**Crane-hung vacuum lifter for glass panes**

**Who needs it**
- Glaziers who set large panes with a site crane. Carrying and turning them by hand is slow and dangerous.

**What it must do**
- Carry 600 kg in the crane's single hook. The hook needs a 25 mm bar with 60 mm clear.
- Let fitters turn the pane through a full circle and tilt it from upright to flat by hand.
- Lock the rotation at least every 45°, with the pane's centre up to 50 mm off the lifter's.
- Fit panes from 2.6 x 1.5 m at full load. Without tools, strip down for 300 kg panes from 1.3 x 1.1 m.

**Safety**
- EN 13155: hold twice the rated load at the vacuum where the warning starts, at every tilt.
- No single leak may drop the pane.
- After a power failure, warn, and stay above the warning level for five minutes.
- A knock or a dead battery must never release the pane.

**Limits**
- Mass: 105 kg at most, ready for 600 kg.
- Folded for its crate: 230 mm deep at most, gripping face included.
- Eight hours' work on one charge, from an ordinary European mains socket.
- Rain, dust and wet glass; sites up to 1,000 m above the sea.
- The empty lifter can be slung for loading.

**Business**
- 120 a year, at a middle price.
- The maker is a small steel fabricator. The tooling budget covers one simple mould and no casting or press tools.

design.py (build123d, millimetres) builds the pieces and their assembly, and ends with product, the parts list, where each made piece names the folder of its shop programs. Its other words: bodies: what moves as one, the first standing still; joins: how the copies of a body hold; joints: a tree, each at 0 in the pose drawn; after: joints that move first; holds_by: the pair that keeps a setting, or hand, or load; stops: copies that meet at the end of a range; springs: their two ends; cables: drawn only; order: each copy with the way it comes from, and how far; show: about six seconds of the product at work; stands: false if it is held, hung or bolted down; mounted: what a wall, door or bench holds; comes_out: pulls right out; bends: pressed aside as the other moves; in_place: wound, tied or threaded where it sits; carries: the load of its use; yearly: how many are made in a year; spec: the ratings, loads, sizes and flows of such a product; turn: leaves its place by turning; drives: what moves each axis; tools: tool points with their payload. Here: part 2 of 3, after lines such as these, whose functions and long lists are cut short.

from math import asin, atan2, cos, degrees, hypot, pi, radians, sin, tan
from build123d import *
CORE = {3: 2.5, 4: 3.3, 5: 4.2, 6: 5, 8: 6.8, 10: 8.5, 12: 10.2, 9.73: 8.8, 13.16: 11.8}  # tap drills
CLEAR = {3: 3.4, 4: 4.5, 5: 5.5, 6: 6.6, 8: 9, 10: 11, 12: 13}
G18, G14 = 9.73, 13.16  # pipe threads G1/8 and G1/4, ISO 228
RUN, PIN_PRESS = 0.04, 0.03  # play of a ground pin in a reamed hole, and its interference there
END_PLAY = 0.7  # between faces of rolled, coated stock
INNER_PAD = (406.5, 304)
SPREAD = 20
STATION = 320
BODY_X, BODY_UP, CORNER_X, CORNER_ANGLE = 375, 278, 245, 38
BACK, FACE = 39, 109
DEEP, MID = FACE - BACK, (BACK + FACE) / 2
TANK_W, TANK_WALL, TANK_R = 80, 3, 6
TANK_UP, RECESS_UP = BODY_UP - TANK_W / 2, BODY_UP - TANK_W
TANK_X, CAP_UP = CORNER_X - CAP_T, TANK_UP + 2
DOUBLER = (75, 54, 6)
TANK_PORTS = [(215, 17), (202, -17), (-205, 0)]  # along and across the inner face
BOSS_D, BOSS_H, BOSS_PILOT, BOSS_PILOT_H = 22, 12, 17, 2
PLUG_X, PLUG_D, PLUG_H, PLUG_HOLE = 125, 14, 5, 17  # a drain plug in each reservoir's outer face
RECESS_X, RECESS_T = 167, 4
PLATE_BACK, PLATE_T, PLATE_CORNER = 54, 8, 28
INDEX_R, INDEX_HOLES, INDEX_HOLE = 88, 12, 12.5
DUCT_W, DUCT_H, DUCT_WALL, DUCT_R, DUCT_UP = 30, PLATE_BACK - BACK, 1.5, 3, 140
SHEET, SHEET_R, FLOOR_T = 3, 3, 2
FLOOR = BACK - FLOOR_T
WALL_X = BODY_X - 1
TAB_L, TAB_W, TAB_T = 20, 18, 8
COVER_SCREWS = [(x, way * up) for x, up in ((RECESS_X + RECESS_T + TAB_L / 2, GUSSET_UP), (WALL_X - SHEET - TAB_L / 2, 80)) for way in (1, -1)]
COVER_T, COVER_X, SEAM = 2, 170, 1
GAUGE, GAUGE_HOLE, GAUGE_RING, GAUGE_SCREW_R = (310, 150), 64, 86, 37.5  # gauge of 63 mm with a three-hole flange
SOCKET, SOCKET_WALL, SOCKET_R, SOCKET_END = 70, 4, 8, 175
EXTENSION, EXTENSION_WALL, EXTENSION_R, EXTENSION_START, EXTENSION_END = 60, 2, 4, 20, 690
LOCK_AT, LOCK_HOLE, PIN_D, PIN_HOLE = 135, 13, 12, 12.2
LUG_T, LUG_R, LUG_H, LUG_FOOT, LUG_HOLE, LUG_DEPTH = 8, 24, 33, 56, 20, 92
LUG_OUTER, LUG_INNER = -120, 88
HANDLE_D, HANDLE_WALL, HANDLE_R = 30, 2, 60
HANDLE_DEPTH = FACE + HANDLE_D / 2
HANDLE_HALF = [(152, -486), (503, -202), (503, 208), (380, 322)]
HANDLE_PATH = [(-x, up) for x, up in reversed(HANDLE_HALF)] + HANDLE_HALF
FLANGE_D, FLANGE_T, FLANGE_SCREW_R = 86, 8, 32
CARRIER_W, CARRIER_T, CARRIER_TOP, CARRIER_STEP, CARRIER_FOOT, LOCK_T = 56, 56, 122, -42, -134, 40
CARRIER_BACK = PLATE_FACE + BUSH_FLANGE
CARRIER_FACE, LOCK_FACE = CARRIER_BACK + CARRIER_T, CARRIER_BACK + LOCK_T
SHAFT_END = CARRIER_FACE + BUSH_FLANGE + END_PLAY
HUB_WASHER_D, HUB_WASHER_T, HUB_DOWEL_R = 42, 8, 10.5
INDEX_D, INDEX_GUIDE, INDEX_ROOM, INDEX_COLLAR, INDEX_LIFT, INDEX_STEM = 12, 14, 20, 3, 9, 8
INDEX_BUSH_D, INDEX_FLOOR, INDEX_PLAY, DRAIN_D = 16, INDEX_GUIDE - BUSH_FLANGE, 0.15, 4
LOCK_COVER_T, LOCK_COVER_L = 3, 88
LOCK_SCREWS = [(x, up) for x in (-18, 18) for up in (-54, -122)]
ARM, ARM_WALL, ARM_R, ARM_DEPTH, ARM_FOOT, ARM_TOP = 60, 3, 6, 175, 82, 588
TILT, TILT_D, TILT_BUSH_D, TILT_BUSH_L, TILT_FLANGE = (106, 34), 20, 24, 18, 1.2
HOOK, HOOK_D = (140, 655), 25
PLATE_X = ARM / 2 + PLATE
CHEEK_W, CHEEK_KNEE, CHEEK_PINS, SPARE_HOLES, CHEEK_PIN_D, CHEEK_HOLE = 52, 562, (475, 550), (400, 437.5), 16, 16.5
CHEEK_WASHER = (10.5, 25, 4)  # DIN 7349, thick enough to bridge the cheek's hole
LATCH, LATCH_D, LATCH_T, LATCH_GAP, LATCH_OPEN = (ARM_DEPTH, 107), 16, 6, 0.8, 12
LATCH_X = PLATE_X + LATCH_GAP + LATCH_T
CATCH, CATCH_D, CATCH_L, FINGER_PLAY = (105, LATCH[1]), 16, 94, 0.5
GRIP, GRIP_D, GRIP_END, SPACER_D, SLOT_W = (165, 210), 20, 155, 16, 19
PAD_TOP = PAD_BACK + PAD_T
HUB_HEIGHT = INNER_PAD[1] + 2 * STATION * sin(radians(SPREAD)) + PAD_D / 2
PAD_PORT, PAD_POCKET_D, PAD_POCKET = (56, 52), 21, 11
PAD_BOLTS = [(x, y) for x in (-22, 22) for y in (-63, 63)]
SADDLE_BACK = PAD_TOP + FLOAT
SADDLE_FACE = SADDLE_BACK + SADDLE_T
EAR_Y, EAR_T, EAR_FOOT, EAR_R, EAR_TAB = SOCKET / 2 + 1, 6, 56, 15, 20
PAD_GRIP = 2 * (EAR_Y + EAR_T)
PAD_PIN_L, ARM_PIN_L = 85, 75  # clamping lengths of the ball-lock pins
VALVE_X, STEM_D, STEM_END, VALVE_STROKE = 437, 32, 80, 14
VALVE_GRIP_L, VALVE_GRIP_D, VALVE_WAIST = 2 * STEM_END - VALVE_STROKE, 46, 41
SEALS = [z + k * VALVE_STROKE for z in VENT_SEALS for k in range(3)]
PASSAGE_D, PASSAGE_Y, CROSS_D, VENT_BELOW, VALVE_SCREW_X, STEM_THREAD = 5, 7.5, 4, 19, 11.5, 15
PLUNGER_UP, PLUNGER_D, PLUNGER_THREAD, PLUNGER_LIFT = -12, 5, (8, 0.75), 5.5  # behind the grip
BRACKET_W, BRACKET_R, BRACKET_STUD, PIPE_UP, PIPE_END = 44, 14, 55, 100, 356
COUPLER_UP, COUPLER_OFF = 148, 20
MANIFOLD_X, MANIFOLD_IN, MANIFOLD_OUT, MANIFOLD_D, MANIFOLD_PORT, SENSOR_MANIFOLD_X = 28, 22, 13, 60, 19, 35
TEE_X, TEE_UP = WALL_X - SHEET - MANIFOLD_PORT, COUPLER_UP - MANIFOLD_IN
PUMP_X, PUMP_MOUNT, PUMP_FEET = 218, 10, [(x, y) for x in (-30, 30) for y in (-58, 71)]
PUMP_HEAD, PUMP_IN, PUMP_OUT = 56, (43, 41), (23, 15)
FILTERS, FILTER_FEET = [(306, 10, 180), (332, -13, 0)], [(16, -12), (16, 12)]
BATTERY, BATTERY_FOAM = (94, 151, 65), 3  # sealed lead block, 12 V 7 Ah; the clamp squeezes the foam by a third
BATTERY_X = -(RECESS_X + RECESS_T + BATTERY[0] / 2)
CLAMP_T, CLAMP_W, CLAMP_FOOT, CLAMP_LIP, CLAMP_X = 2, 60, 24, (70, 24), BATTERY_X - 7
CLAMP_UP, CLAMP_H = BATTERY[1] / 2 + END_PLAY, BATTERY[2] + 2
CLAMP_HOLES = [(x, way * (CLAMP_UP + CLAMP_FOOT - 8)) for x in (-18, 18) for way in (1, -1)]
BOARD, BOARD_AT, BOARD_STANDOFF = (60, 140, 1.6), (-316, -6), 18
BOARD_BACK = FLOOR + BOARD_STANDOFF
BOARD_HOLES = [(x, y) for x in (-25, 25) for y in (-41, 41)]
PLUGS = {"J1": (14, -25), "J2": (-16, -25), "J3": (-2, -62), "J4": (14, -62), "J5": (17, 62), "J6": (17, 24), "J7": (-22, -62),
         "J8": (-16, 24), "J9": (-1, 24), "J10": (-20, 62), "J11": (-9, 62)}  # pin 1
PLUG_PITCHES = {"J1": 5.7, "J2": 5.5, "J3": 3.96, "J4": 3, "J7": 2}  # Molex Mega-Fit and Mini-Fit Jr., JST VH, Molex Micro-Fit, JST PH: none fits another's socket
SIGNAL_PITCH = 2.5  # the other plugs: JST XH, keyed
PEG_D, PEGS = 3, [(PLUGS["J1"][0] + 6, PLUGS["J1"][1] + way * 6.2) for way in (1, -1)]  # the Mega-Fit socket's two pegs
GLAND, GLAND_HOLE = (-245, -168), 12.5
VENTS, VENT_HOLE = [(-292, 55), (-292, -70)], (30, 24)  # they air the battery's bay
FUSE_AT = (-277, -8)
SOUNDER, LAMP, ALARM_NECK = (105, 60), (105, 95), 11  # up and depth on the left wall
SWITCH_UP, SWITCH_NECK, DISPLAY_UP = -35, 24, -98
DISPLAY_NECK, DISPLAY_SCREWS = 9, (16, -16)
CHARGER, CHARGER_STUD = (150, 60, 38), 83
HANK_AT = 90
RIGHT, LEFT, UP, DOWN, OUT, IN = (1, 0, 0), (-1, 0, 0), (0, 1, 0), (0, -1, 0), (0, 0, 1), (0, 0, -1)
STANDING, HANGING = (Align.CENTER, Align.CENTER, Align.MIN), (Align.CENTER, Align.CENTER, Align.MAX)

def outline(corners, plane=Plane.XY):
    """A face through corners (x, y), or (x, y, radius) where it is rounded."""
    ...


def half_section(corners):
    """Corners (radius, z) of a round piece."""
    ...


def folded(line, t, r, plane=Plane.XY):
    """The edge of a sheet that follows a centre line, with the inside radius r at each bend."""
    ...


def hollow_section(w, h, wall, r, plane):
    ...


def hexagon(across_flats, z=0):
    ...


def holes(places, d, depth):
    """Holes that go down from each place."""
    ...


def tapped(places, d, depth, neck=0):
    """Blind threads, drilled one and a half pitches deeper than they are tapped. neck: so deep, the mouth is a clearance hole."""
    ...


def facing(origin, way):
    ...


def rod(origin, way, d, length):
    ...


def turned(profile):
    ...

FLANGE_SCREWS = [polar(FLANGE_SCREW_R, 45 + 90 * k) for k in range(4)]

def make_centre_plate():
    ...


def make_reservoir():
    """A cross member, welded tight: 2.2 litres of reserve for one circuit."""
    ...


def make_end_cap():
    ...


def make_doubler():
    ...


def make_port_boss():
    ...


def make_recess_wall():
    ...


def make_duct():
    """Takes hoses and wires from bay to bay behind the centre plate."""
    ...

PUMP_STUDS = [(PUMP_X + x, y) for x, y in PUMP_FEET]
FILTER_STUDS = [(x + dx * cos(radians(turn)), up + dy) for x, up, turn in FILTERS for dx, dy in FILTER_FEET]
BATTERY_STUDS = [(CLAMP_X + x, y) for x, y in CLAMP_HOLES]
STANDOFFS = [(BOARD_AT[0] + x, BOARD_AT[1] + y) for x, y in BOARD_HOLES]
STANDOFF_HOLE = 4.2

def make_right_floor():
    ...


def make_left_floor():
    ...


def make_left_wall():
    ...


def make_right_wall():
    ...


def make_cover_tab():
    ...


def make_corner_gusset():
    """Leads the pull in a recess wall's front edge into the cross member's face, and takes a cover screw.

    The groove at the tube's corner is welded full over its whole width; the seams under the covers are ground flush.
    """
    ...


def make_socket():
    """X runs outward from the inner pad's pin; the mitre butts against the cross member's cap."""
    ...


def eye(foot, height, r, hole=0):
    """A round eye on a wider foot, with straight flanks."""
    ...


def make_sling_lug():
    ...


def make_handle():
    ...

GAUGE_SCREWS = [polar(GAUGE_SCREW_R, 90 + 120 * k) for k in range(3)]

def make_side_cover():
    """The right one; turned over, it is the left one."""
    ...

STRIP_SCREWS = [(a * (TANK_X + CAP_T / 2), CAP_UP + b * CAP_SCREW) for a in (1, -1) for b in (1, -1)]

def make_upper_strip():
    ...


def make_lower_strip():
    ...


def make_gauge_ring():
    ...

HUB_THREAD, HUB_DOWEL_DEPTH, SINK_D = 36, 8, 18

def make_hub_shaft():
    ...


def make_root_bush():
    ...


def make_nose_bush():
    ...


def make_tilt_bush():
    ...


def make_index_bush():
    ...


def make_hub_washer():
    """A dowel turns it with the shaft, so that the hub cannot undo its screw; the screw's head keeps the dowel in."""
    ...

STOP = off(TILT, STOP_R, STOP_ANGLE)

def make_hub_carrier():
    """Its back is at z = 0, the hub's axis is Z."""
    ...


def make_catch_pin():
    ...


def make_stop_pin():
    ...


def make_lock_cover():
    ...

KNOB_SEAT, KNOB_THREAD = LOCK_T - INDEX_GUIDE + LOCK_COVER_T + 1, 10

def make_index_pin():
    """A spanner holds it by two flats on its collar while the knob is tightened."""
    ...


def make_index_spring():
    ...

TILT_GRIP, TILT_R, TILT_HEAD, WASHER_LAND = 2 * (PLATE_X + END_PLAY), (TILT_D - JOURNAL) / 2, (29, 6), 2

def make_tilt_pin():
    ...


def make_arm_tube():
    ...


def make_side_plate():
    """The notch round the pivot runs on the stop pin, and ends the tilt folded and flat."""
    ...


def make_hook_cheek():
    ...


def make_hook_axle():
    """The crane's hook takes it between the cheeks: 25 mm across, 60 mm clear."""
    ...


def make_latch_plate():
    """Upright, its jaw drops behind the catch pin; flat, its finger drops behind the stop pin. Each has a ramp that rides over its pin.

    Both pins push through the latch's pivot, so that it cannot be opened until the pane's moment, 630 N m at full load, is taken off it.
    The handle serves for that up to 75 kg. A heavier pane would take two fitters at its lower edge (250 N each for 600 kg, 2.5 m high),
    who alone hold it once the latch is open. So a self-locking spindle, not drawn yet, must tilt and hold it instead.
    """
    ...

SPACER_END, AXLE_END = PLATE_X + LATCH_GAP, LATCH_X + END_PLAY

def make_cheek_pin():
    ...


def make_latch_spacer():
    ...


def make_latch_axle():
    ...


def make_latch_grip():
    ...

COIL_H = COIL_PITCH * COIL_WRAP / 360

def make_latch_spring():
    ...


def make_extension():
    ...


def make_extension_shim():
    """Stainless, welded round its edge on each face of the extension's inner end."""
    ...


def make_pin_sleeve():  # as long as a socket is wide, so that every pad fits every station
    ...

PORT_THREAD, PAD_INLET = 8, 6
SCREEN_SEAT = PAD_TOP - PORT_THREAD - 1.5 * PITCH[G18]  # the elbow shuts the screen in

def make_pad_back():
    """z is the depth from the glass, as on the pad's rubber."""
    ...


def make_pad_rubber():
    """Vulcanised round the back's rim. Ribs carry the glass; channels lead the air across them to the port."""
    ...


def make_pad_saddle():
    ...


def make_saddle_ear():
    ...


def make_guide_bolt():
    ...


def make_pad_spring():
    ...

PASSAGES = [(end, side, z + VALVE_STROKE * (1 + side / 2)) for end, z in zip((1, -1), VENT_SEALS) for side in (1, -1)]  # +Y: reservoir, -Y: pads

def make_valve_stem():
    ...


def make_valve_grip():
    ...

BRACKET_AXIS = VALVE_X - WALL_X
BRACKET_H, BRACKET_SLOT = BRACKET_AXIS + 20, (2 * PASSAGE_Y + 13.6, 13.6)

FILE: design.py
def make_valve_bracket():
    """Its web lies in XY; X runs along the valve."""
    x = STEM_END + SHEET / 2
    with BuildPart() as bracket:
        extrude(folded([(-x, BRACKET_H), (-x, SHEET / 2), (x, SHEET / 2), (x, BRACKET_H)], SHEET, SHEET_R, Plane.XZ), BRACKET_W / 2, both=True)
        fillet(bracket.edges().filter_by(Axis.X).group_by(Axis.Z)[-1], BRACKET_R)
        holes([(way * BRACKET_STUD, 0, SHEET) for way in (1, -1)], 5, SHEET)
        with BuildSketch(Plane.YZ):
            with Locations((0, BRACKET_AXIS)):
                SlotOverall(*BRACKET_SLOT)
                with Locations((0, VALVE_SCREW_X), (0, -VALVE_SCREW_X)):
                    Circle(CLEAR[4] / 2)
        extrude(amount=STEM_END + SHEET, both=True, mode=Mode.SUBTRACT)
    return bracket.part


MANIFOLD_BORE, MANIFOLD_DROP, SENSOR_THREAD = 6, 5, 11


def manifold_block(thickness, back_ports=False):
    """Two separate passages, each from a coupler at z = 0 to a port on the -Y side."""
    with BuildPart() as block:
        with Locations((0, (MANIFOLD_OUT - MANIFOLD_IN) / 2)):
            Box(MANIFOLD_D, MANIFOLD_IN + MANIFOLD_OUT, thickness, align=HANGING)
        for x in (COUPLER_OFF, -COUPLER_OFF):
            tapped([(x, 0, 0)], G14, PORT_THREAD)
            if back_ports:
                tapped([facing((x, 0, -thickness), IN)], G14, SENSOR_THREAD)
            holes([(x, 0, 0)], MANIFOLD_BORE, thickness if back_ports else MANIFOLD_PORT + 3)
            tapped([facing((x, -MANIFOLD_IN, -MANIFOLD_PORT), DOWN)], G18, PORT_THREAD)
            holes([facing((x, -MANIFOLD_IN, -MANIFOLD_PORT), DOWN)], MANIFOLD_DROP, MANIFOLD_IN)
    return block.part


def make_manifold():
    return manifold_block(MANIFOLD_X)


def make_sensor_manifold():
    return manifold_block(SENSOR_MANIFOLD_X, back_ports=True)


CLAMP_REACH = CLAMP_X - BATTERY_X + BATTERY[0] / 2 + END_PLAY


def make_battery_clamp():
    """A saddle over the battery, with a lip that keeps it against the recess wall."""
    y, top, t = CLAMP_UP + CLAMP_T / 2, CLAMP_H + CLAMP_T / 2, CLAMP_T
    with BuildPart() as clamp:
        line = [(-CLAMP_UP - CLAMP_FOOT, t / 2), (-y, t / 2), (-y, top), (y, top), (y, t / 2), (CLAMP_UP + CLAMP_FOOT, t / 2)]
        extrude(folded(line, t, t, Plane.YZ), CLAMP_W / 2, both=True)
        extrude(folded([(0, top), (-CLAMP_REACH - t / 2, top), (-CLAMP_REACH - t / 2, top - CLAMP_LIP[1])], t, t, Plane.XZ), CLAMP_LIP[0] / 2, both=True)
        holes([(*p, t) for p in CLAMP_HOLES], CLEAR[4], t)
    return clamp.part


def make_battery_pad():
    with BuildPart() as pad:
        Box(BATTERY[0] - 10, BATTERY[1] - 10, BATTERY_FOAM, align=STANDING)
    return pad.part


def make_control_board():
    with BuildPart() as board:
        with BuildSketch():
            RectangleRounded(*BOARD[:2], 3)
            with Locations(*BOARD_HOLES):
                Circle(3.2 / 2, mode=Mode.SUBTRACT)
            with Locations(*PEGS):
                Circle(PEG_D / 2, mode=Mode.SUBTRACT)
        extrude(amount=BOARD[2])
    return board.part


# ---------------------------------------------------------------- standard parts
KEYS = {3: 2, 4: 2.5, 5: 3, 8: 5, 10: 6}


def shank(d, length):
    end = min(0.12 * d, 0.6)
    return [(0, -length), (d / 2 - end, -length), (d / 2, end - length), (d / 2, 0)]


def button_screw(d, length):
    r, h = {3: (2.85, 1.65), 4: (3.8, 2.2), 5: (4.75, 2.75), 10: (8.75, 5.5)}[d]
    with BuildPart() as screw:
        revolve(half_section(shank(d, length) + [(r, 0), (r, 0.15 * h), (0.9 * r, 0.4 * h), (0.4 * r + 0.2, h), (0, h)]), Axis.Z)
        extrude(hexagon(KEYS[d], h), -0.6 * h, mode=Mode.SUBTRACT)
    return screw.part


def clinch_stud(d, length):
    return turned([(0, 0)] + [(r, -z) for r, z in reversed(shank(d, length))])


def sunk_screw(d, length):
    r = 1.12 * d
    with BuildPart() as screw:
        revolve(half_section(shank(d, length)[:3] + [(d / 2, d / 2 - r), (r, 0), (0, 0)]), Axis.Z)
        extrude(hexagon(KEYS[d]), -0.44 * d, mode=Mode.SUBTRACT)
    return screw.part


def hex_bolt(length):
    with BuildPart() as bolt:
        revolve(half_section(shank(12, length) + [(0, 0)]), Axis.Z)
        extrude(hexagon(18), 7.5)
    return bolt.part


def nut(d, flats, h, insert=0):
    with BuildPart() as piece:
        extrude(hexagon(flats), h)
        if insert:
            with Locations((0, 0, h)):
                Cone(0.47 * flats, 0.4 * flats, insert, align=STANDING)
        holes([(0, 0, h + insert)], d, h + insert)
    return piece.part


def ring(bore, d, h):
    return turned([(bore / 2, 0), (d / 2, 0), (d / 2, h), (bore / 2, h)])


def dowel(d, length):
    return turned([(0, 0), (0.4 * d, 0), (d / 2, d / 10), (d / 2, length - d / 10), (0.4 * d, length), (0, length)])


def make_o_ring():
    with BuildPart() as seal:
        Torus(15, 1)
    return seal.part


PIN_STEM, PIN_BUTTON = 6, 27


def lock_pin(grip):
    """The collar bears at z = 0; a slot in the tip holds the catch, and the button stands on the handle."""
    r = (PIN_D - 0.05) / 2
    with BuildPart() as pin:
        revolve(half_section([(0, -grip - 13), (r - 1, -grip - 13), (r, -grip - 12), (r, 0), (8, 0), (8, 4), (0, 4)]), Axis.Z)
        with Locations((r, 0, 9 - grip)):
            Box(6, 2, 38, mode=Mode.SUBTRACT)
        Box(PIN_STEM, PIN_STEM, PIN_BUTTON, align=STANDING)
        rod((0, 0, PIN_BUTTON), OUT, 10, 3)
    return pin.part


def make_pin_catch():
    floor = (PIN_D - 0.05) / 2 - 3
    with BuildPart() as leaf:
        extrude(folded([(floor + 0.25, 28), (floor + 0.25, 22), (floor + 1.8, 2), (floor + 3.2, -1.5), (floor + 1.5, -7)], 0.5, 0.5, Plane.XZ), 1, both=True)
    return leaf.part


def make_pin_handle():
    with BuildPart() as handle:
        with Locations((0, 0, 4)):
            Cylinder(7, 12, align=STANDING)
        with Locations((0, 0, PIN_BUTTON)):
            Box(38, 15, 12, align=HANGING)
        fillet(handle.edges().filter_by(Axis.Y), 4)
        Box(PIN_STEM, PIN_STEM, PIN_BUTTON, align=STANDING, mode=Mode.SUBTRACT)
    return handle.part


def tube_plug(size, wall, r):
    with BuildPart() as plug:
        with BuildSketch():
            RectangleRounded(size, size, r)
        extrude(amount=3)
        extrude(hollow_section(size - 2 * wall + 0.04, size - 2 * wall + 0.04, 1.5, r - wall, Plane.XY), -14)
    return plug.part


def make_duct_bush():
    w, h, r = DUCT_W - 2 * DUCT_WALL + 0.04, DUCT_H - 2 * DUCT_WALL + 0.04, DUCT_R - DUCT_WALL
    with BuildPart() as bush:
        extrude(hollow_section(w, h, 1, r, Plane.XY), -8)
        extrude(hollow_section(w + 2, h + 2, 2, r + 1, Plane.XY), 1.5)
    return bush.part


def make_handle_plug():
    r = HANDLE_D / 2 - HANDLE_WALL + 0.02
    return turned([(0, 3), (HANDLE_D / 2 - 1, 3), (HANDLE_D / 2, 2), (HANDLE_D / 2, 0), (r, 0), (r, -12), (r - 1.5, -12), (r - 1.5, 0), (0, 0)])


def make_knob():
    with BuildPart() as knob:
        revolve(half_section([(0, 0), (7, 0), (7, 10, 2), (15, 12, 2), (15, 19, 4), (0, 20)]), Axis.Z)
        holes([facing((0, 0, 0), IN)], 6, KNOB_THREAD + 2)
    return knob.part


def make_vent():
    with BuildPart() as vent:
        with BuildSketch():
            RectangleRounded(VENT_HOLE[0] + 4, VENT_HOLE[1] + 4, 3)
        extrude(amount=1.5)
        with BuildSketch():
            RectangleRounded(VENT_HOLE[0] + 0.04, VENT_HOLE[1] + 0.04, 2)
        extrude(amount=-6)
        with GridLocations(0, 4.5, 1, 4):
            Box(VENT_HOLE[0] - 6, 2, 14, mode=Mode.SUBTRACT)
        with Locations((0, 0, -6)):  # the membrane keeps rain out and lets air through
            Box(VENT_HOLE[0] - 4, VENT_HOLE[1] - 4, 0.5, align=STANDING)
    return vent.part


def make_gland():
    with BuildPart() as gland:
        revolve(half_section([(0, -8), (6, -8), (6, 5.5), (8.35, 5.5), (8.35, 16), (6, 22), (0, 22)]), Axis.Z)
        extrude(hexagon(15), 3.5)
        holes([(0, 0, 22)], 5, 30)
    return gland.part


# ---------------------------------------------------------------- bought pneumatic units: a stud's shoulder is at z = 0
FITTING_H, FITTING_LEG, RUN_TEE_L, SECOND_LEG, CHECK_L = 14, 16, 30, 13, 40


def fitting(thread, height, legs, hose=6):
    """A push-in fitting. Each leg is (height of its axis, way, length)."""
    with BuildPart() as piece:
        rod((0, 0, 0), IN, thread, 6)
        if thread == G14:
            extrude(hexagon(17), 6)
        else:
            rod((0, 0, 0), OUT, 13, 6)
        rod((0, 0, 0), OUT, 12, height)
        for z, way, length in legs:
            rod((0, 0, z), way, hose + 5, length)
        for z, way, length in legs:
            holes([facing(Vector(0, 0, z) + Vector(way) * length, way)], hose, 10)
            holes([facing(Vector(0, 0, z) + Vector(way) * length, way)], 4, length)
        holes([facing((0, 0, -6), IN)], 5, 6 + max(z for z, _, _ in legs) + 2)
    return piece.part


BANJO_Z = PIPE_UP - STEM_END
BANJO_H = BANJO_Z + 6


def make_valve_elbow():
    """A plated banjo whose long pipe reaches through the wall. It stands still while its bolt is tightened."""
    reach = VALVE_X - PIPE_END
    with BuildPart() as elbow:
        rod((0, 0, 0), OUT, 13, BANJO_H)
        rod((0, 0, BANJO_Z), RIGHT, 11, 20)
        rod((0, 0, BANJO_Z), RIGHT, 8, reach)
        rod((reach, 0, BANJO_Z), LEFT, 11, 13)
        holes([facing((reach, 0, BANJO_Z), RIGHT)], 6, reach)
        holes([(0, 0, BANJO_H)], G18, BANJO_H)
    return elbow.part


def make_banjo_bolt():
    with BuildPart() as bolt:
        revolve(half_section([(0, -6), (G18 / 2, -6), (G18 / 2, BANJO_H), (6.5, BANJO_H), (6.5, BANJO_H + 4, 1), (0, BANJO_H + 4)]), Axis.Z)
        extrude(hexagon(5, BANJO_H + 4), -4, mode=Mode.SUBTRACT)
        holes([facing((0, 0, -6), IN)], 5, BANJO_Z + 8)
        holes([facing((G18 / 2, 0, BANJO_Z), RIGHT)], 4, G18)
    return bolt.part


PLUNGER_NECK = (VALVE_GRIP_D - STEM_D) / 2


def make_plunger_body():
    with BuildPart() as body:
        rod((0, 0, 0), IN, PLUNGER_THREAD[0], PLUNGER_NECK)
        extrude(hexagon(10), 5)
        rod((0, 0, 0), OUT, 10, 12)
        holes([(0, 0, 12)], PLUNGER_D + 0.05, 12 + PLUNGER_NECK)
    return body.part


def make_plunger_pin():
    """The pin with its knob; the unit's own spring pushes it in."""
    r, tip = PLUNGER_D / 2, -PLUNGER_NECK - 5
    return turned([(0, tip), (r - 0.3, tip), (r, tip + 0.3), (r, 12), (10.5, 12, 1), (10.5, 18, 3), (0, 19)])


def make_drain_plug():
    with BuildPart() as plug:
        revolve(half_section([(0, -6), (G18 / 2, -6), (G18 / 2, 0), (PLUG_D / 2, 0), (PLUG_D / 2, PLUG_H, 0.5), (0, PLUG_H)]), Axis.Z)
        extrude(hexagon(5, PLUG_H), -5, mode=Mode.SUBTRACT)
    return plug.part


COUPLER_L = 52


def make_coupler():
    with BuildPart() as coupler:
        revolve(half_section([(0, -9), (G14 / 2, -9), (G14 / 2, 0), (7.5, 0), (7.5, 12), (9.5, 12), (9.5, 30), (8, 32), (4.5, 32), (4.5, 38), (6, 38), (6, COUPLER_L), (0, COUPLER_L)]), Axis.Z)
        extrude(hexagon(17), 9)
        extrude(hexagon(14, 40), 9)
        holes([(0, 0, COUPLER_L)], 8, 10)
        holes([(0, 0, COUPLER_L)], 5, COUPLER_L + 9)
    return coupler.part


def make_check_valve():
    with BuildPart() as valve:
        revolve(half_section([(0, -9), (G14 / 2, -9), (G14 / 2, 0), (8, 0), (8, 28), (5.5, 30), (5.5, CHECK_L), (0, CHECK_L)]), Axis.Z)
        extrude(hexagon(17), 10)
        holes([(0, 0, CHECK_L)], 6, 10)
        holes([(0, 0, CHECK_L)], 4, CHECK_L + 9)
    return valve.part


SENSOR_L, FILTER_L = 50, 64


def make_vacuum_switch():
    with BuildPart() as switch:
        revolve(half_section([(0, -9), (G14 / 2, -9), (G14 / 2, 0), (10, 0), (10, 10), (13, 10), (13, 40, 2), (6, 42), (6, SENSOR_L), (0, SENSOR_L)]), Axis.Z)
        extrude(hexagon(22), 9)
        holes([facing((0, 0, -9), IN)], 4, 14)
    return switch.part


def make_filter():
    z = MID - BACK
    with BuildPart() as unit:
        rod((0, -20, z), UP, 22, 40)
        rod((0, -FILTER_L / 2, z), UP, 12, FILTER_L)
        extrude(outline([(-1.5, 0), (22, 0), (22, 3), (1.5, 3), (1.5, z), (-1.5, z)], Plane.XZ), 18, both=True)
        holes([(*p, 3) for p in FILTER_FEET], CLEAR[4], 3)
        holes([facing((0, FILTER_L / 2, z), UP)], 6, FILTER_L)
    return unit.part


PUMP_AXIS, PUMP_TAIL = 28, -85


def make_pump():
    """Foot, motor, crankcase and diaphragm head."""
    with BuildPart() as pump:
        extrude(outline([(-38, -68, 6), (38, -68, 6), (38, 80, 6), (-38, 80, 6)]), 2)
        rod((0, PUMP_TAIL, PUMP_AXIS), UP, 48, 92)
        rod((0, PUMP_TAIL, PUMP_AXIS), DOWN, 14, 4)
        extrude(outline([(-28, 5), (28, 5), (28, 61), (-28, 61)]), 2 * PUMP_AXIS)
        with BuildSketch(Plane.YZ.offset(28)):
            with Locations((33, PUMP_AXIS + 1)):
                RectangleRounded(54, 52, 8)
        extrude(amount=PUMP_HEAD - 28)
        with Locations((-12, PUMP_TAIL, PUMP_AXIS), (12, PUMP_TAIL, PUMP_AXIS)):
            Box(0.8, 16, 4.8)
        holes([facing((0, 61, PUMP_AXIS), UP)], 44, 52)
        holes([facing((0, 61, PUMP_AXIS), UP)], 8, 60 - PUMP_TAIL)
        holes([(*p, 2) for p in PUMP_FEET], CLEAR[4], 2)
        holes([facing((PUMP_HEAD, *p), RIGHT) for p in (PUMP_IN, PUMP_OUT)], G18, 9)
    return pump.part


def make_pump_rotor():
    """The motor's shaft with the eccentric that works the diaphragm, and its counterweight."""
    with BuildPart() as rotor:
        rod((0, PUMP_TAIL + 1.05, PUMP_AXIS), UP, 8 - RUN, 134)
        rod((0, 9.05, PUMP_AXIS), UP, 14, 18)
        rod((3, 27, PUMP_AXIS), UP, 26, 12)
        rod((-5, 39, PUMP_AXIS), UP, 30, 6)
    return rotor.part


def make_pump_mount():
    with BuildPart() as mount:
        Cylinder(7.5, PUMP_MOUNT, align=STANDING)
        rod((0, 0, PUMP_MOUNT), OUT, 4, 10)
        holes([facing((0, 0, 0), IN)], 4, 5)
    return mount.part


def make_silencer():
    with BuildPart() as silencer:
        revolve(half_section([(0, -6), (G18 / 2, -6), (G18 / 2, 0), (5.5, 0), (4, 14), (0, 14)]), Axis.Z)
        extrude(hexagon(13), 4)
    return silencer.part


GAUGE_PORT, SPINDLE = 30, 2


def make_gauge_case():
    """Its flange lies behind the cover, at z = 0."""
    with BuildPart() as case:
        revolve(half_section([(0, -GAUGE_PORT), (8, -GAUGE_PORT), (8, -24), (30.5, -24), (30.5, -3), (42.5, -3), (42.5, 0), (31.5, 0), (31.5, 8.5, 1), (28, 8.5), (28, 7.5), (30, 7.5), (30, 6), (29, 6), (29, 4), (30, 4), (30, 1), (1.5, 1), (1.5, 4), (0, 4)]), Axis.Z)
        with Locations((0, 0, 4)):
            Box(SPINDLE, SPINDLE, 1, align=STANDING)
        with Locations((0, 0, 5)):
            Cylinder(2, 0.6, align=STANDING)
        holes([(*p, 0) for p in GAUGE_SCREWS], 3, 3)
        holes([facing((0, 0, -GAUGE_PORT), IN)], G18, 9)
    return case.part


def make_gauge_dial():
    with BuildPart() as dial:
        with Locations((0, 0, 1)):
            Cylinder(30, 3, align=STANDING)
        with PolarLocations(23.5, 11, -45, 270, endpoint=True):  # a tick for each 100 mbar
            with Locations((0, 0, 4)):
                Box(7, 1.2, 1.2, mode=Mode.SUBTRACT)
        holes([(0, 0, 4)], 3, 3)
    return dial.part


def make_gauge_needle():
    with BuildPart() as needle:
        with BuildSketch(Plane.XY.offset(4)):
            Polygon((-9, -2), (24, -0.5), (24, 0.5), (-9, 2), align=None, rotation=-45)
            Circle(3.5)
            Rectangle(SPINDLE, SPINDLE, mode=Mode.SUBTRACT)
        extrude(amount=1)
    return needle.part


def make_gauge_window():
    return turned([(0, 6), (30, 6), (30, 7.5), (0, 7.5)])


# ---------------------------------------------------------------- bought electrical units
BATTERY_TABS = (60, (52, 17))


def make_battery():
    with BuildPart() as battery:
        Box(*BATTERY, align=STANDING)
        fillet(battery.edges(), 3)
        with Locations(*[(-BATTERY[0] / 2, BATTERY_TABS[0], z) for z in BATTERY_TABS[1]]):
            Box(12, 4.8, 0.8)  # blade terminals of 4.8 mm
    return battery.part


def make_main_switch():
    """Its button lies flush, so that a knock does not switch it."""
    return turned([(0, -SWITCH_NECK), (7, -SWITCH_NECK), (7, -16), (8, -16), (8, 0), (9, 0), (9, 3), (8, 4), (6.2, 4), (6.2, 3.5), (0, 3.5)])


def make_sounder():
    return turned([(0, -ALARM_NECK), (6, -ALARM_NECK), (6, 0), (19, 0), (19, 12, 2), (13, 14), (4, 14), (4, 9), (0, 9)])


def make_warning_lamp():
    return turned([(0, -ALARM_NECK), (6, -ALARM_NECK), (6, 0), (12, 0), (12, 4), (10, 4), (10, 11, 6), (0, 12)])


def make_fuse_holder():
    return turned([(0, -34), (5, -34), (5, -12), (6, -12), (6, 0), (7.5, 0), (7.5, 6, 1), (0, 6)])


def make_charge_display():
    with BuildPart() as display:
        Box(52, 46, 24, align=STANDING)
        fillet(display.edges().filter_by(Axis.Z), 5)
        with Locations((0, 0, 24)):
            with GridLocations(4, 0, 10, 1):
                Box(2.5, 12, 1, mode=Mode.SUBTRACT)
        rod((0, 0, 0), IN, DISPLAY_NECK, 6)
        holes([facing((x, 0, 0), IN) for x in DISPLAY_SCREWS], 3, 7)
    return display.part


def make_charger():
    with BuildPart() as charger:
        with Locations((0, 0, 2)):
            Box(*CHARGER, align=STANDING)
        fillet(charger.edges().group_by(Axis.Z)[-1].filter_by(Axis.Y), 10)
        with Locations((CHARGER[0] / 2 + 2, 0), (-CHARGER[0] / 2 - 2, 0)):
            Box(28, 30, 3, align=STANDING)
        holes([(way * CHARGER_STUD, 0, 3) for way in (1, -1)], CLEAR[4], 3)
    return charger.part


def make_charger_strap():
    with BuildPart() as strap:
        with BuildSketch(Plane.YZ):
            with Locations((0, 2 + CHARGER[2] / 2)):
                RectangleRounded(CHARGER[1] + 3, CHARGER[2] + 3, 1.5)
                Rectangle(*CHARGER[1:], mode=Mode.SUBTRACT)
        extrude(amount=11, both=True)
    return strap.part


def make_mains_lead():
    """The charger's lead, stowed as a hank along the handle, and its Europlug (CEE 7/16). X is the handle's axis."""
    r = HANDLE_D / 2
    with BuildPart() as lead:
        with BuildSketch(Plane.XY.offset(-9)):
            with Locations((5, r + 13)):
                SlotOverall(140, 26)
                SlotOverall(128, 14, mode=Mode.SUBTRACT)
        extrude(amount=18)
        fillet(lead.edges().filter_by(Axis.Z, reverse=True), 2.5)
        with Locations((-72, r + 22, 0)):
            Box(28, 14, 35)
        for z in (-9.5, 9.5):
            rod((-86, r + 22, z), LEFT, 4, 19)
    return lead.part


def make_lead_strap():
    r = HANDLE_D / 2
    with BuildPart() as strap:
        for grow, mode in ((1.5, Mode.ADD), (0, Mode.SUBTRACT)):
            extrude(Plane((0, r + 26 + grow, 0), OUT, RIGHT) * eye(18 + 2 * grow, r + 26 + grow, r + grow), 20, both=True, mode=mode)
    return strap.part


# ---------------------------------------------------------------- places
FRONT = Pos(0, 0, HUB_HEIGHT) * Rot(90, 0, 0)


def at(x=0, up=0, depth=0, way=OUT, x_way=None):
    """A piece's place: its Z points along way."""
    return FRONT * Plane((x, up, depth), x_way or (OUT if way in (RIGHT, LEFT) else RIGHT), way).location


def profile(x):
    """For pieces drawn in depth and height: their thickness runs from x to the left."""
    return at(x, 0, 0, LEFT)


def point(place, *local):
    return [round(v, 3) for v in (place * Pos(*local)).position] if local else [round(v, 3) for v in place.position]


def heading(place, way):
    return [round(v, 5) for v in (place * Pos(*way)).position - place.position]


def socket_place(right, up):
    """X runs out along the socket from the inner pad, z is the depth."""
    return at(right * INNER_PAD[0], up * INNER_PAD[1]) * Rot(0, 0, up * SPREAD if right > 0 else 180 - up * SPREAD)


CORNERS = [(1, 1), (-1, 1), (-1, -1), (1, -1)]
SOCKETS = [socket_place(*c) for c in CORNERS]
ARMS = [SOCKETS[1], SOCKETS[3]]  # the two extensions
HALF_TURN = Rot(0, 0, 180)
PADS = [s * Rot(0, 0, 180 * (a == b)) for s, (a, b) in zip(SOCKETS, CORNERS)] + [s * Pos(k * STATION, 0) * Rot(0, 0, 180 * (k == 1)) for s in ARMS for k in (1, 2)]
PIN_SIDES = (1, 1, -1, -1, 1, -1, 1, 1)
PAD_PINS = [p * Pos(0, way * (PAD_PIN_L - PAD_GRIP / 2), MID) * Rot(-90 * way, 0, 0) for p, way in zip(PADS, PIN_SIDES)]
ARM_PINS = [s * Pos(LOCK_AT, way * SOCKET / 2, MID) * Rot(-90 * way, 0, 0) for s, way in zip(ARMS, (-1, 1))]
PAD_ELBOWS = [p * Pos(*PAD_PORT, PAD_TOP) * Rot(0, 0, swivel) for p, swivel in zip(PADS, (100, 100, 100, 100, 10, 100, 10, 100))]
PAD_ELBOW_H, PAD_ELBOW_LEG = 21, 20
EARS = [p * Rot(0, 0, turn) * Pos(0, EAR_Y + EAR_T, SADDLE_FACE) * Rot(90, 0, 0) for p in PADS for turn in (0, 180)]
LUGS = [SOCKETS[k] * Pos(along, side * SOCKET / 2, LUG_DEPTH) * Rot(0, 0, 90 - 90 * side) for k, along, side in ((0, LUG_OUTER, 1), (1, LUG_OUTER, -1), (1, LUG_INNER, 1), (2, LUG_INNER, -1))]
TANKS = [at(0, TANK_UP, MID), at(0, -TANK_UP, MID, IN)]  # green circuit above, red below
BOSSES = [t * Pos(x, -TANK_W / 2, z) * Rot(90, 0, 0) for t in TANKS for x, z in TANK_PORTS]
PORTS = [b * Pos(0, 0, BOSS_H) for b in BOSSES]
CHECK_PORTS, OUTLET_PORTS, SENSOR_PORTS = [PORTS[0], PORTS[4]], [PORTS[1], PORTS[3]], [PORTS[2], PORTS[5]]
CAPS = [at(a * TANK_X, b * CAP_UP, MID, (a, 0, 0), (0, a, 0)) for b in (1, -1) for a in (1, -1)]
COVER_PLACES = [(side * x, up) for side in (1, -1) for x, up in COVER_SCREWS]
TABS = [at(x, up, FACE - TAB_T) * Rot(0, 0, 180 * (x > 0)) for x, up in COVER_PLACES if abs(x) > CORNER_X]
GUSSETS = [at(x, up, FACE - TAB_T) for x, up in COVER_PLACES if abs(x) < CORNER_X]
STRIPS = [at(0, 0, FACE), at(0, 0, FACE) * HALF_TURN]
GAUGES = [at(side * GAUGE[0], GAUGE[1], FACE) for side in (1, -1)]
GAUGE_ELBOWS = [at(*GAUGE, FACE - GAUGE_PORT, IN, UP), at(-GAUGE[0], GAUGE[1], FACE - GAUGE_PORT, IN, UP)]
MANIFOLDS = [at(a * (WALL_X - SHEET), b * COUPLER_UP, MID, (a, 0, 0), (0, 0, -a * b)) for a, b in CORNERS]
GREEN_DEPTH, RED_DEPTH = MID - COUPLER_OFF, MID + COUPLER_OFF
JUNCTIONS = [(a, b, depth) for a, b in CORNERS for depth in (GREEN_DEPTH, RED_DEPTH)]
COUPLERS = {(a, b, d): at(a * WALL_X, b * COUPLER_UP, d, (a, 0, 0)) for a, b, d in JUNCTIONS}
TEES = {(a, b, d): at(a * TEE_X, b * TEE_UP, d, (0, -b, 0), (-a, 0, 0)) for a, b, d in JUNCTIONS}
LINE_END, GAUGE_BRANCH = (-1, -1, GREEN_DEPTH), (1, 1, GREEN_DEPTH)
ALARM_PORTS = [at(SHEET + SENSOR_MANIFOLD_X - WALL_X, -COUPLER_UP, depth, RIGHT) for depth in (GREEN_DEPTH, RED_DEPTH)]
VALVE = at(VALVE_X, 0, MID, UP)
VALVE_ELBOWS = [at(VALVE_X, end * STEM_END, MID - side * PASSAGE_Y, (0, end, 0), LEFT) for end, side, _ in PASSAGES]
PLUNGER = at(VALVE_X, PLUNGER_UP, MID - VALVE_GRIP_D / 2, IN)
PUMP = at(PUMP_X, 0, BACK + PUMP_MOUNT)
PUMP_TEE = at(PUMP_X + PUMP_HEAD, PUMP_IN[0], BACK + PUMP_MOUNT + PUMP_IN[1], RIGHT, UP)
FILTER_PLACES = [at(x, up, BACK) * Rot(0, 0, turn) for x, up, turn in FILTERS]
BATTERY_PLACE = at(BATTERY_X, 0, BACK + CLAMP_H - BATTERY[2])
SWITCH, DISPLAY = (at(-WALL_X, up, MID, LEFT, UP) for up in (SWITCH_UP, DISPLAY_UP))
ALARMS = [at(-WALL_X, *where, LEFT, UP) for where in (SOUNDER, LAMP)]
FUSE = at(*FUSE_AT, FLOOR, IN, UP)
CHARGER_PLACE = at(0, -BODY_UP - COVER_T, MID, DOWN)
HANDLE_SLANT = degrees(atan2(HANDLE_HALF[1][1] - HANDLE_HALF[0][1], HANDLE_HALF[1][0] - HANDLE_HALF[0][0]))
HANK = at(*HANDLE_HALF[0], HANDLE_DEPTH) * Rot(0, 0, HANDLE_SLANT) * Pos(HANK_AT, 0)
HANDLE_ENDS = [at(*HANDLE_PATH[a], HANDLE_DEPTH, tuple(Vector(*HANDLE_PATH[a]) - Vector(*HANDLE_PATH[b])), OUT) for a, b in ((0, 1), (-1, -2))]
LATCH_SPRING = profile(COIL_H / 2) * Pos(*LATCH)
INDEX_PIN = at(0, -INDEX_R, CARRIER_BACK + INDEX_GUIDE)


def across(x, where, way=RIGHT):
    """On a cross axis of the arm, given as (depth, up)."""
    return at(x, where[1], where[0], way)


CHEEK_SEATS = [across(a * PLATE_X, where, (a, 0, 0)) for a in (1, -1) for where in (HOOK, *[(ARM_DEPTH, up) for up in CHEEK_PINS])]
AXLE_SEATS = [across(a * AXLE_END, LATCH, (a, 0, 0)) for a in (1, -1)]


if __name__ == "__main__":
    side_plate, cheek, cheek_pin, latch_plate, tilt_bush = make_side_plate(), make_hook_cheek(), make_cheek_pin(), make_latch_plate(), make_tilt_bush()
    reservoir, end_cap, doubler, boss, recess_wall, duct = make_reservoir(), make_end_cap(), make_doubler(), make_port_boss(), make_recess_wall(), make_duct()

    socket, lug, tab, gusset, side_cover, gauge_ring, manifold = make_socket(), make_sling_lug(), make_cover_tab(), make_corner_gusset(), make_side_cover(), make_gauge_ring(), make_manifold()
    extension, shim, sleeve, pad_back, rubber = make_extension(), make_extension_shim(), make_pin_sleeve(), make_pad_back(), make_pad_rubber()
    saddle, ear, guide_bolt, pad_spring = make_pad_saddle(), make_saddle_ear(), make_guide_bolt(), make_pad_spring()
    pad_pin, arm_pin, pin_handle, pin_catch = lock_pin(PAD_PIN_L), lock_pin(ARM_PIN_L), make_pin_handle(), make_pin_catch()
    screw_m3, screw_m4, screw_m5, screw_m10, sunk_m8 = button_screw(3, 8), button_screw(4, 10), button_screw(5, 10), button_screw(10, 20), sunk_screw(8, 16)
    stem_screw, cheek_screw, cheek_washer = button_screw(4, 16), button_screw(10, 30), ring(*CHEEK_WASHER)
    short_stud, stud_m4, stud_m5, nut_m4, nut_m5 = clinch_stud(4, 6), clinch_stud(4, 12), clinch_stud(5, 15), nut(4, 7, 3.2, 1.8), nut(5, 8, 4.7, 1.5)
    washer_m10, standoff, o_ring, screen = ring(10.5, 20, 2), ring(3, STANDOFF_HOLE, BOARD_STANDOFF), make_o_ring(), dowel(CORE[G18] - 0.2, 3)
    pad_elbow = fitting(G18, PAD_ELBOW_H + 7.5, [(PAD_ELBOW_H, RIGHT, PAD_ELBOW_LEG)], 8)
    tank_elbow = fitting(G14, FITTING_H + 7, [(FITTING_H, RIGHT, FITTING_LEG + 2)])
    run_tee = fitting(G18, FITTING_H + 7, [(FITTING_H, RIGHT, FITTING_LEG + 2), (FITTING_H, OUT, RUN_TEE_L - FITTING_H)])
    twin_tee = fitting(G18, FITTING_H + SECOND_LEG + 7, [(FITTING_H + z, RIGHT, FITTING_LEG + 2) for z in (0, SECOND_LEG)] + [(FITTING_H + SECOND_LEG, OUT, RUN_TEE_L - FITTING_H)])
    branch_tee = fitting(G18, FITTING_H + 7, [(FITTING_H, RIGHT, FITTING_LEG), (FITTING_H, LEFT, FITTING_LEG)])
    gauge_elbow = fitting(G18, FITTING_H + 7, [(FITTING_H, RIGHT, FITTING_LEG + 2)])
    banjo_bolt, drain_plug, nut_m12 = make_banjo_bolt(), make_drain_plug(), nut(12, 18, 6)
    coupler, check_valve, vacuum_switch, line_filter, valve_elbow = make_coupler(), make_check_valve(), make_vacuum_switch(), make_filter(), make_valve_elbow()
    gauge_case, dial, needle, window = make_gauge_case(), make_gauge_dial(), make_gauge_needle(), make_gauge_window()
    pump_mount, vent, duct_bush, handle_plug, extension_plug = make_pump_mount(), make_vent(), make_duct_bush(), make_handle_plug(), tube_plug(EXTENSION, EXTENSION_WALL, EXTENSION_R)

    assembly = Compound(children=[
        profile(0) * make_arm_tube(),  # Arm tube-1
        *[profile(x) * side_plate for x in (PLATE_X, -ARM / 2)],  # Side plate
        *[profile(x) * cheek for x in (PLATE_X, -ARM / 2)],  # Hook cheek
        across(0, HOOK) * make_hook_axle(),  # Hook axle-1
        at(0, ARM_TOP, ARM_DEPTH, UP) * tube_plug(ARM, ARM_WALL, ARM_R),  # Arm plug-1
        *[across(0, (ARM_DEPTH, up)) * cheek_pin for up in CHEEK_PINS],  # Cheek pin
        *[p * cheek_washer for p in CHEEK_SEATS],  # Cheek washer
        *[p * Pos(0, 0, CHEEK_WASHER[2]) * cheek_screw for p in CHEEK_SEATS],  # Cheek screw
        across(-TILT_GRIP / 2, TILT) * make_tilt_pin(),  # Tilt pin-1
        across(TILT_GRIP / 2, TILT) * ring(13, 24, 2.5),  # Tilt washer-1
        across(TILT_GRIP / 2 + 2.5, TILT) * nut(12, 18, 10.8, 3.6),  # Tilt nut-1
        across(0, LATCH) * make_latch_axle(),  # Latch axle-1
        *[p * washer_m10 for p in AXLE_SEATS],  # Axle washer
        *[p * Pos(0, 0, 2) * screw_m10 for p in AXLE_SEATS],  # Axle screw
        *[profile(x) * latch_plate for x in (LATCH_X, -SPACER_END)],  # Latch plate
        across(0, GRIP) * make_latch_spacer(),  # Latch spacer-1
        across(LATCH_X, GRIP, LEFT) * make_latch_grip(),  # Latch grip-1
        across(-LATCH_X, GRIP, LEFT) * screw_m10,  # Latch screw-1
        LATCH_SPRING * make_latch_spring(),  # Latch spring-1

        at(0, 0, CARRIER_BACK) * make_hub_carrier(),  # Hub carrier-1
        at(0, 0, CARRIER_BACK) * make_root_bush(),  # Root bush-1
        at(0, 0, CARRIER_FACE, IN) * make_nose_bush(),  # Nose bush-1
        *[across(a * CARRIER_W / 2, TILT, (-a, 0, 0)) * tilt_bush for a in (1, -1)],  # Tilt bush
        at(0, -INDEX_R, CARRIER_BACK + INDEX_FLOOR, IN) * make_index_bush(),  # Index bush-1
        across(0, CATCH) * make_catch_pin(),  # Catch pin-1
        across(0, STOP) * make_stop_pin(),  # Stop pin-1
        at(0, 0, LOCK_FACE) * make_lock_cover(),  # Lock cover-1
        *[at(*p, LOCK_FACE + LOCK_COVER_T) * screw_m4 for p in LOCK_SCREWS],  # Lock screw
        INDEX_PIN * make_index_pin(),  # Index pin-1
        INDEX_PIN * Pos(0, 0, INDEX_COLLAR) * make_index_spring(),  # Index spring-1
        INDEX_PIN * Pos(0, 0, KNOB_SEAT) * make_knob(),  # Index knob-1

        at(0, 0, PLATE_BACK) * make_centre_plate(),  # Centre plate-1
        at(0, 0, PLATE_BACK) * make_hub_shaft(),  # Hub shaft-1
        *[at(*p, PLATE_BACK - FLANGE_T, IN) * sunk_m8 for p in FLANGE_SCREWS],  # Flange screw
        at(0, -HUB_DOWEL_R, SHAFT_END - HUB_DOWEL_DEPTH) * dowel(4, 12),  # Hub dowel-1
        at(0, 0, SHAFT_END) * make_hub_washer(),  # Hub washer-1
        at(0, 0, SHAFT_END + HUB_WASHER_T) * hex_bolt(40),  # Hub screw-1
        *[p * reservoir for p in TANKS],  # Reservoir
        *[p * end_cap for p in CAPS],  # End cap
        *[at(a * (TANK_X - DOUBLER[0] / 2), b * BODY_UP, MID, (0, b, 0)) * doubler for b in (1, -1) for a in (1, -1)],  # Doubler
        *[p * boss for p in BOSSES],  # Port boss
        *[at(PLUG_X, b * BODY_UP, MID, (0, b, 0)) * drain_plug for b in (1, -1)],  # Drain plug
        *[at(x, 0, BACK, RIGHT, UP) * recess_wall for x in (RECESS_X, -RECESS_X - RECESS_T)],  # Recess wall
        *[at(0, b * DUCT_UP, BACK + DUCT_H / 2) * duct for b in (1, -1)],  # Duct
        *[at(a * (RECESS_X + RECESS_T), b * DUCT_UP, BACK + DUCT_H / 2, (a, 0, 0), UP) * duct_bush for b in (1, -1) for a in (1, -1)],  # Duct bush
        at(0, 0, FLOOR) * make_right_floor(),  # Right floor-1
        at(0, 0, FLOOR) * make_left_floor(),  # Left floor-1
        at(WALL_X, 0, MID, LEFT, UP) * make_right_wall(),  # Right wall-1
        at(-WALL_X, 0, MID, RIGHT, UP) * make_left_wall(),  # Left wall-1
        *[p * Pos(0, 0, MID) * Rot(180 * (a != b), 0, 0) * socket for p, (a, b) in zip(SOCKETS, CORNERS)],  # Socket
        *[p * lug for p in LUGS],  # Sling lug
        *[p * tab for p in TABS],  # Cover tab
        *[p * gusset for p in GUSSETS],  # Corner gusset
        at(0, 0, HANDLE_DEPTH) * make_handle(),  # Handle-1
        *[p * handle_plug for p in HANDLE_ENDS],  # Handle plug

        *[p * side_cover for p in (at(0, 0, FACE), at(0, 0, FACE + COVER_T, IN, LEFT))],  # Side cover
        *[at(*p, FACE + COVER_T) * screw_m5 for p in COVER_PLACES],  # Cover screw
        STRIPS[0] * make_upper_strip(),  # Upper strip-1
        STRIPS[1] * make_lower_strip(),  # Lower strip-1
        *[s * Pos(*p, COVER_T) * screw_m4 for s in STRIPS for p in STRIP_SCREWS],  # Strip screw
        GAUGES[0] * Pos(0, 0, COVER_T) * gauge_ring,  # Green gauge ring-1
        GAUGES[1] * Pos(0, 0, COVER_T) * gauge_ring,  # Red gauge ring-1
        *[g * gauge_case for g in GAUGES],  # Gauge case
        *[g * dial for g in GAUGES],  # Gauge dial
        *[g * needle for g in GAUGES],  # Gauge needle
        *[g * window for g in GAUGES],  # Gauge window
        *[g * Pos(*p, 2 * COVER_T) * screw_m3 for g in GAUGES for p in GAUGE_SCREWS],  # Gauge screw

        at(WALL_X, 0, MID, RIGHT, UP) * make_valve_bracket(),  # Valve bracket-1
        *[at(WALL_X + SHEET, b * BRACKET_STUD, MID, LEFT) * stud_m5 for b in (1, -1)],  # Bracket stud
        *[at(WALL_X - SHEET, b * BRACKET_STUD, MID, LEFT) * nut_m5 for b in (1, -1)],  # Bracket nut
        VALVE * make_valve_stem(),  # Valve stem-1
        *[VALVE * Pos(0, 0, z) * o_ring for z in SEALS],  # Valve seal
        VALVE * make_valve_grip(),  # Valve grip-1
        PLUNGER * make_plunger_body(),  # Plunger body-1
        PLUNGER * make_plunger_pin(),  # Plunger pin-1
        *[at(VALVE_X + side * VALVE_SCREW_X, end * (STEM_END + SHEET), MID, (0, end, 0)) * stem_screw for end, side, _ in PASSAGES],  # Stem screw
        *[p * valve_elbow for p in VALVE_ELBOWS],  # Valve elbow
        *[p * banjo_bolt for p in VALVE_ELBOWS],  # Banjo bolt
        *[MANIFOLDS[k] * manifold for k in (0, 1, 3)],  # Manifold
        MANIFOLDS[2] * make_sensor_manifold(),  # Sensor manifold-1
        *[p * coupler for p in COUPLERS.values()],  # Coupler
        *[p * run_tee for key, p in TEES.items() if key not in (LINE_END, GAUGE_BRANCH)],  # Run tee
        TEES[GAUGE_BRANCH] * twin_tee,  # Twin tee-1
        TEES[LINE_END] * fitting(G18, FITTING_H + 7, [(FITTING_H, OUT, RUN_TEE_L - FITTING_H)]),  # End fitting-1
        PUMP_TEE * branch_tee,  # Branch tee-1
        *[p * gauge_elbow for p in GAUGE_ELBOWS],  # Gauge elbow
        *[p * check_valve for p in CHECK_PORTS],  # Check valve
        *[p * tank_elbow for p in OUTLET_PORTS],  # Reservoir elbow
        *[p * vacuum_switch for p in SENSOR_PORTS],  # Vacuum switch
        *[p * vacuum_switch for p in ALARM_PORTS],  # Alarm switch
        *[p * line_filter for p in FILTER_PLACES],  # Filter
        *[at(*p, FLOOR) * stud_m4 for p in FILTER_STUDS],  # Filter stud
        *[at(*p, BACK + 3) * nut_m4 for p in FILTER_STUDS],  # Filter nut
        PUMP * make_pump(),  # Vacuum pump-1
        PUMP * make_pump_rotor(),  # Pump rotor-1
        *[at(*p, FLOOR) * short_stud for p in PUMP_STUDS],  # Pump stud
        *[at(*p, BACK) * pump_mount for p in PUMP_STUDS],  # Pump mount
        *[PUMP * Pos(*p, 2) * nut_m4 for p in PUMP_FEET],  # Pump nut
        PUMP * Pos(PUMP_HEAD, *PUMP_OUT) * Rot(0, 90, 0) * make_silencer(),  # Silencer-1

        at(BATTERY_X, 0, BACK) * make_battery_pad(),  # Battery pad-1
        BATTERY_PLACE * make_battery(),  # Battery-1
        at(CLAMP_X, 0, BACK) * make_battery_clamp(),  # Battery clamp-1
        *[at(*p, FLOOR) * stud_m4 for p in BATTERY_STUDS],  # Clamp stud
        *[at(*p, BACK + CLAMP_T) * nut_m4 for p in BATTERY_STUDS],  # Clamp nut
        *[at(*p, FLOOR) * standoff for p in STANDOFFS],  # Standoff
        at(*BOARD_AT, BOARD_BACK) * make_control_board(),  # Control board-1
        *[at(*p, BOARD_BACK + BOARD[2]) * screw_m3 for p in STANDOFFS],  # Board screw
        SWITCH * make_main_switch(),  # Main switch-1
        SWITCH * Pos(0, 0, -SHEET - 8) * nut(16, 24, 8),  # Switch nut-1
        FUSE * make_fuse_holder(),  # Fuse holder-1
        FUSE * Pos(0, 0, -FLOOR_T - 6) * nut_m12,  # Fuse holder nut-1
        DISPLAY * make_charge_display(),  # Charge display-1
        *[DISPLAY * Pos(x, 0, -SHEET) * Rot(180, 0, 0) * screw_m3 for x in DISPLAY_SCREWS],  # Display screw
        ALARMS[0] * make_sounder(),  # Sounder-1
        ALARMS[1] * make_warning_lamp(),  # Warning lamp-1
        *[p * Pos(0, 0, -SHEET - 6) * nut_m12 for p in ALARMS],  # Alarm nut
        *[at(*p, FLOOR, IN) * vent for p in VENTS],  # Vent
        at(*GLAND, BACK) * make_gland(),  # Cable gland-1
        at(*GLAND, FLOOR, IN) * nut_m12,  # Gland nut-1
        CHARGER_PLACE * make_charger(),  # Charger-1
        CHARGER_PLACE * make_charger_strap(),  # Charger strap-1
        *[CHARGER_PLACE * Pos(a * CHARGER_STUD, 0, -COVER_T) * stud_m4 for a in (1, -1)],  # Charger stud
        *[CHARGER_PLACE * Pos(a * CHARGER_STUD, 0, 3) * nut_m4 for a in (1, -1)],  # Charger nut
        HANK * make_mains_lead(),  # Mains lead-1
        HANK * make_lead_strap(),  # Lead strap-1

        *[p * Pos(0, 0, MID) * extension for p in ARMS],  # Extension
        *[p * Pos(0, 0, MID) * Rot(90 * k, 0, 0) * Pos(0, 0, EXTENSION / 2) * shim for p in ARMS for k in range(4)],  # Extension shim
        *[p * Pos(k * STATION, 0, MID) * Rot(90, 0, 0) * sleeve for p in ARMS for k in (1, 2)],  # Pin sleeve
        *[p * Pos(EXTENSION_END, 0, MID) * Rot(0, 90, 0) * extension_plug for p in ARMS],  # Extension plug
        *[p * arm_pin for p in ARM_PINS],  # Extension pin
        *[p * pin_handle for p in ARM_PINS],  # Extension pin handle
        *[p * Pos(0, 0, -ARM_PIN_L) * pin_catch for p in ARM_PINS],  # Extension pin catch
        *[p * Pos(0, 0, SADDLE_BACK) * saddle for p in PADS],  # Pad saddle
        *[p * ear for p in EARS],  # Saddle ear
        *[p * pad_pin for p in PAD_PINS],  # Pad pin
        *[p * pin_handle for p in PAD_PINS],  # Pad pin handle
        *[p * Pos(0, 0, -PAD_PIN_L) * pin_catch for p in PAD_PINS],  # Pad pin catch
        *[p * pad_back for p in PADS],  # Pad back
        *[p * rubber for p in PADS],  # Pad rubber
        *[p * Pos(*b, PAD_TOP) * guide_bolt for p in PADS for b in PAD_BOLTS],  # Guide bolt
        *[p * Pos(0, 0, PAD_TOP - PAD_POCKET) * pad_spring for p in PADS],  # Pad spring
        *[p * pad_elbow for p in PAD_ELBOWS],  # Pad elbow
        *[p * Pos(*PAD_PORT, SCREEN_SEAT) * screen for p in PADS],  # Pad screen
    ])


# ---------------------------------------------------------------- hoses and wires
def laid(corners, r):
    """Points with their headings along a run of straights, whose corners are rounded to r."""
    corners = [Vector(*c) for c in corners]
    ways = [(b - a).normalized() for a, b in zip(corners, corners[1:])]
    run = [(corners[0], ways[0])]
    for corner, before, after in zip(corners[1:], ways, ways[1:]):
        half = radians(before.get_angle(after)) / 2
        if half > 0.01:
            run += [(corner - before * r * tan(half), before), (corner + (after - before).normalized() * r * (1 / cos(half) - 1), (before + after).normalized()), (corner + after * r * tan(half), after)]
    run.append((corners[-1], ways[-1]))
    return [step for step, last in zip(run, [None] + run) if not last or (step[0] - last[0]).length > 1]


def wound(start, end, r, turns, phase=0):
    """A right-hand coil about the line from start to end; at phase 0 it begins on the operator's side."""
    start, axis = Vector(*start), Vector(*end) - Vector(*start)
    v = axis.cross(Vector(OUT)).normalized()
    u, steps = v.cross(axis).normalized(), round(4 * turns)
    angles = [radians(phase) + k * pi / 2 for k in range(steps + 1)]
    return [(start + axis * (k / steps) + (u * cos(a) + v * sin(a)) * r, (axis / (2 * pi * turns) + (v * cos(a) - u * sin(a)) * r).normalized()) for k, a in enumerate(angles)]


def local(place, *where):
    """A point of a placed piece, as (right, up, depth)."""
    return tuple((FRONT.inverse() * place * Pos(*where)).position)


def cable(d, finish, *runs):
    return {"d": d, "finish": finish, "through": [[body, point(FRONT, *p), heading(FRONT, tuple(way))] for body, run in runs for p, way in run]}


def inner_hose(colour, *corners):
    return cable(6, colour + " plastic", ("frame", laid(corners, 20)))


def wire(colour, *corners, d=2.5):
    return cable(d, colour + " rubber", ("frame", laid(corners, 3.3 * d)))


def pad_hose(number, colour, corner, lead, coils, tail, turn=1):
    """A coiled hose from a pad's elbow to a coupler. turn = -1 lays the same run half a turn round the hub."""
    elbow, plug = PAD_ELBOWS[number - 1], COUPLERS[(turn * corner[0], turn * corner[1], RED_DEPTH if colour == "red" else GREEN_DEPTH)]
    start, end = Vector(local(elbow, PAD_ELBOW_LEG, 0, PAD_ELBOW_H)), Vector(local(plug, 0, 0, COUPLER_L))
    out = (start - Vector(local(elbow, 0, 0, PAD_ELBOW_H))).normalized()
    free = [[Vector(*v).rotate(Axis.Z, 90 - 90 * turn) for v in step] for step in lead + coils + tail]
    return cable(8, colour + " plastic", (f"pad {number}", [(start, out)]), ("frame", [(p, way.normalized()) for p, way in free] + [(end, Vector(-turn * corner[0], 0, 0))]))


def plug_pin(name, pin=1, depth=BOARD_BACK + BOARD[2]):
    return BOARD_AT[0] + PLUGS[name][0] + (pin - 1) * PLUG_PITCHES.get(name, SIGNAL_PITCH), BOARD_AT[1] + PLUGS[name][1], depth


def into_plug(name, pin, depth):
    return plug_pin(name, pin, depth), plug_pin(name, pin)


def tee_leg(a, b, depth, further=0, height=FITTING_H):
    return local(TEES[a, b, depth], FITTING_LEG + 2 + further, 0, height)


def gauge_leg(k, further=0):
    return local(GAUGE_ELBOWS[k], FITTING_LEG + 2 + further, 0, FITTING_H)


def pipe_end(k, further=0):
    return local(VALVE_ELBOWS[k], VALVE_X - PIPE_END + further, 0, PIPE_UP - STEM_END)


def filter_end(k, way, further=0):
    return FILTERS[k][0], FILTERS[k][1] + way * (FILTER_L / 2 + further), MID


def branch(tee, way, further=0):
    return local(tee, way * (FITTING_LEG + further), 0, FITTING_H)


def on_port(port, height, aside=0):
    return local(port, aside, 0, height)


DUCT_MID = BACK + DUCT_H / 2
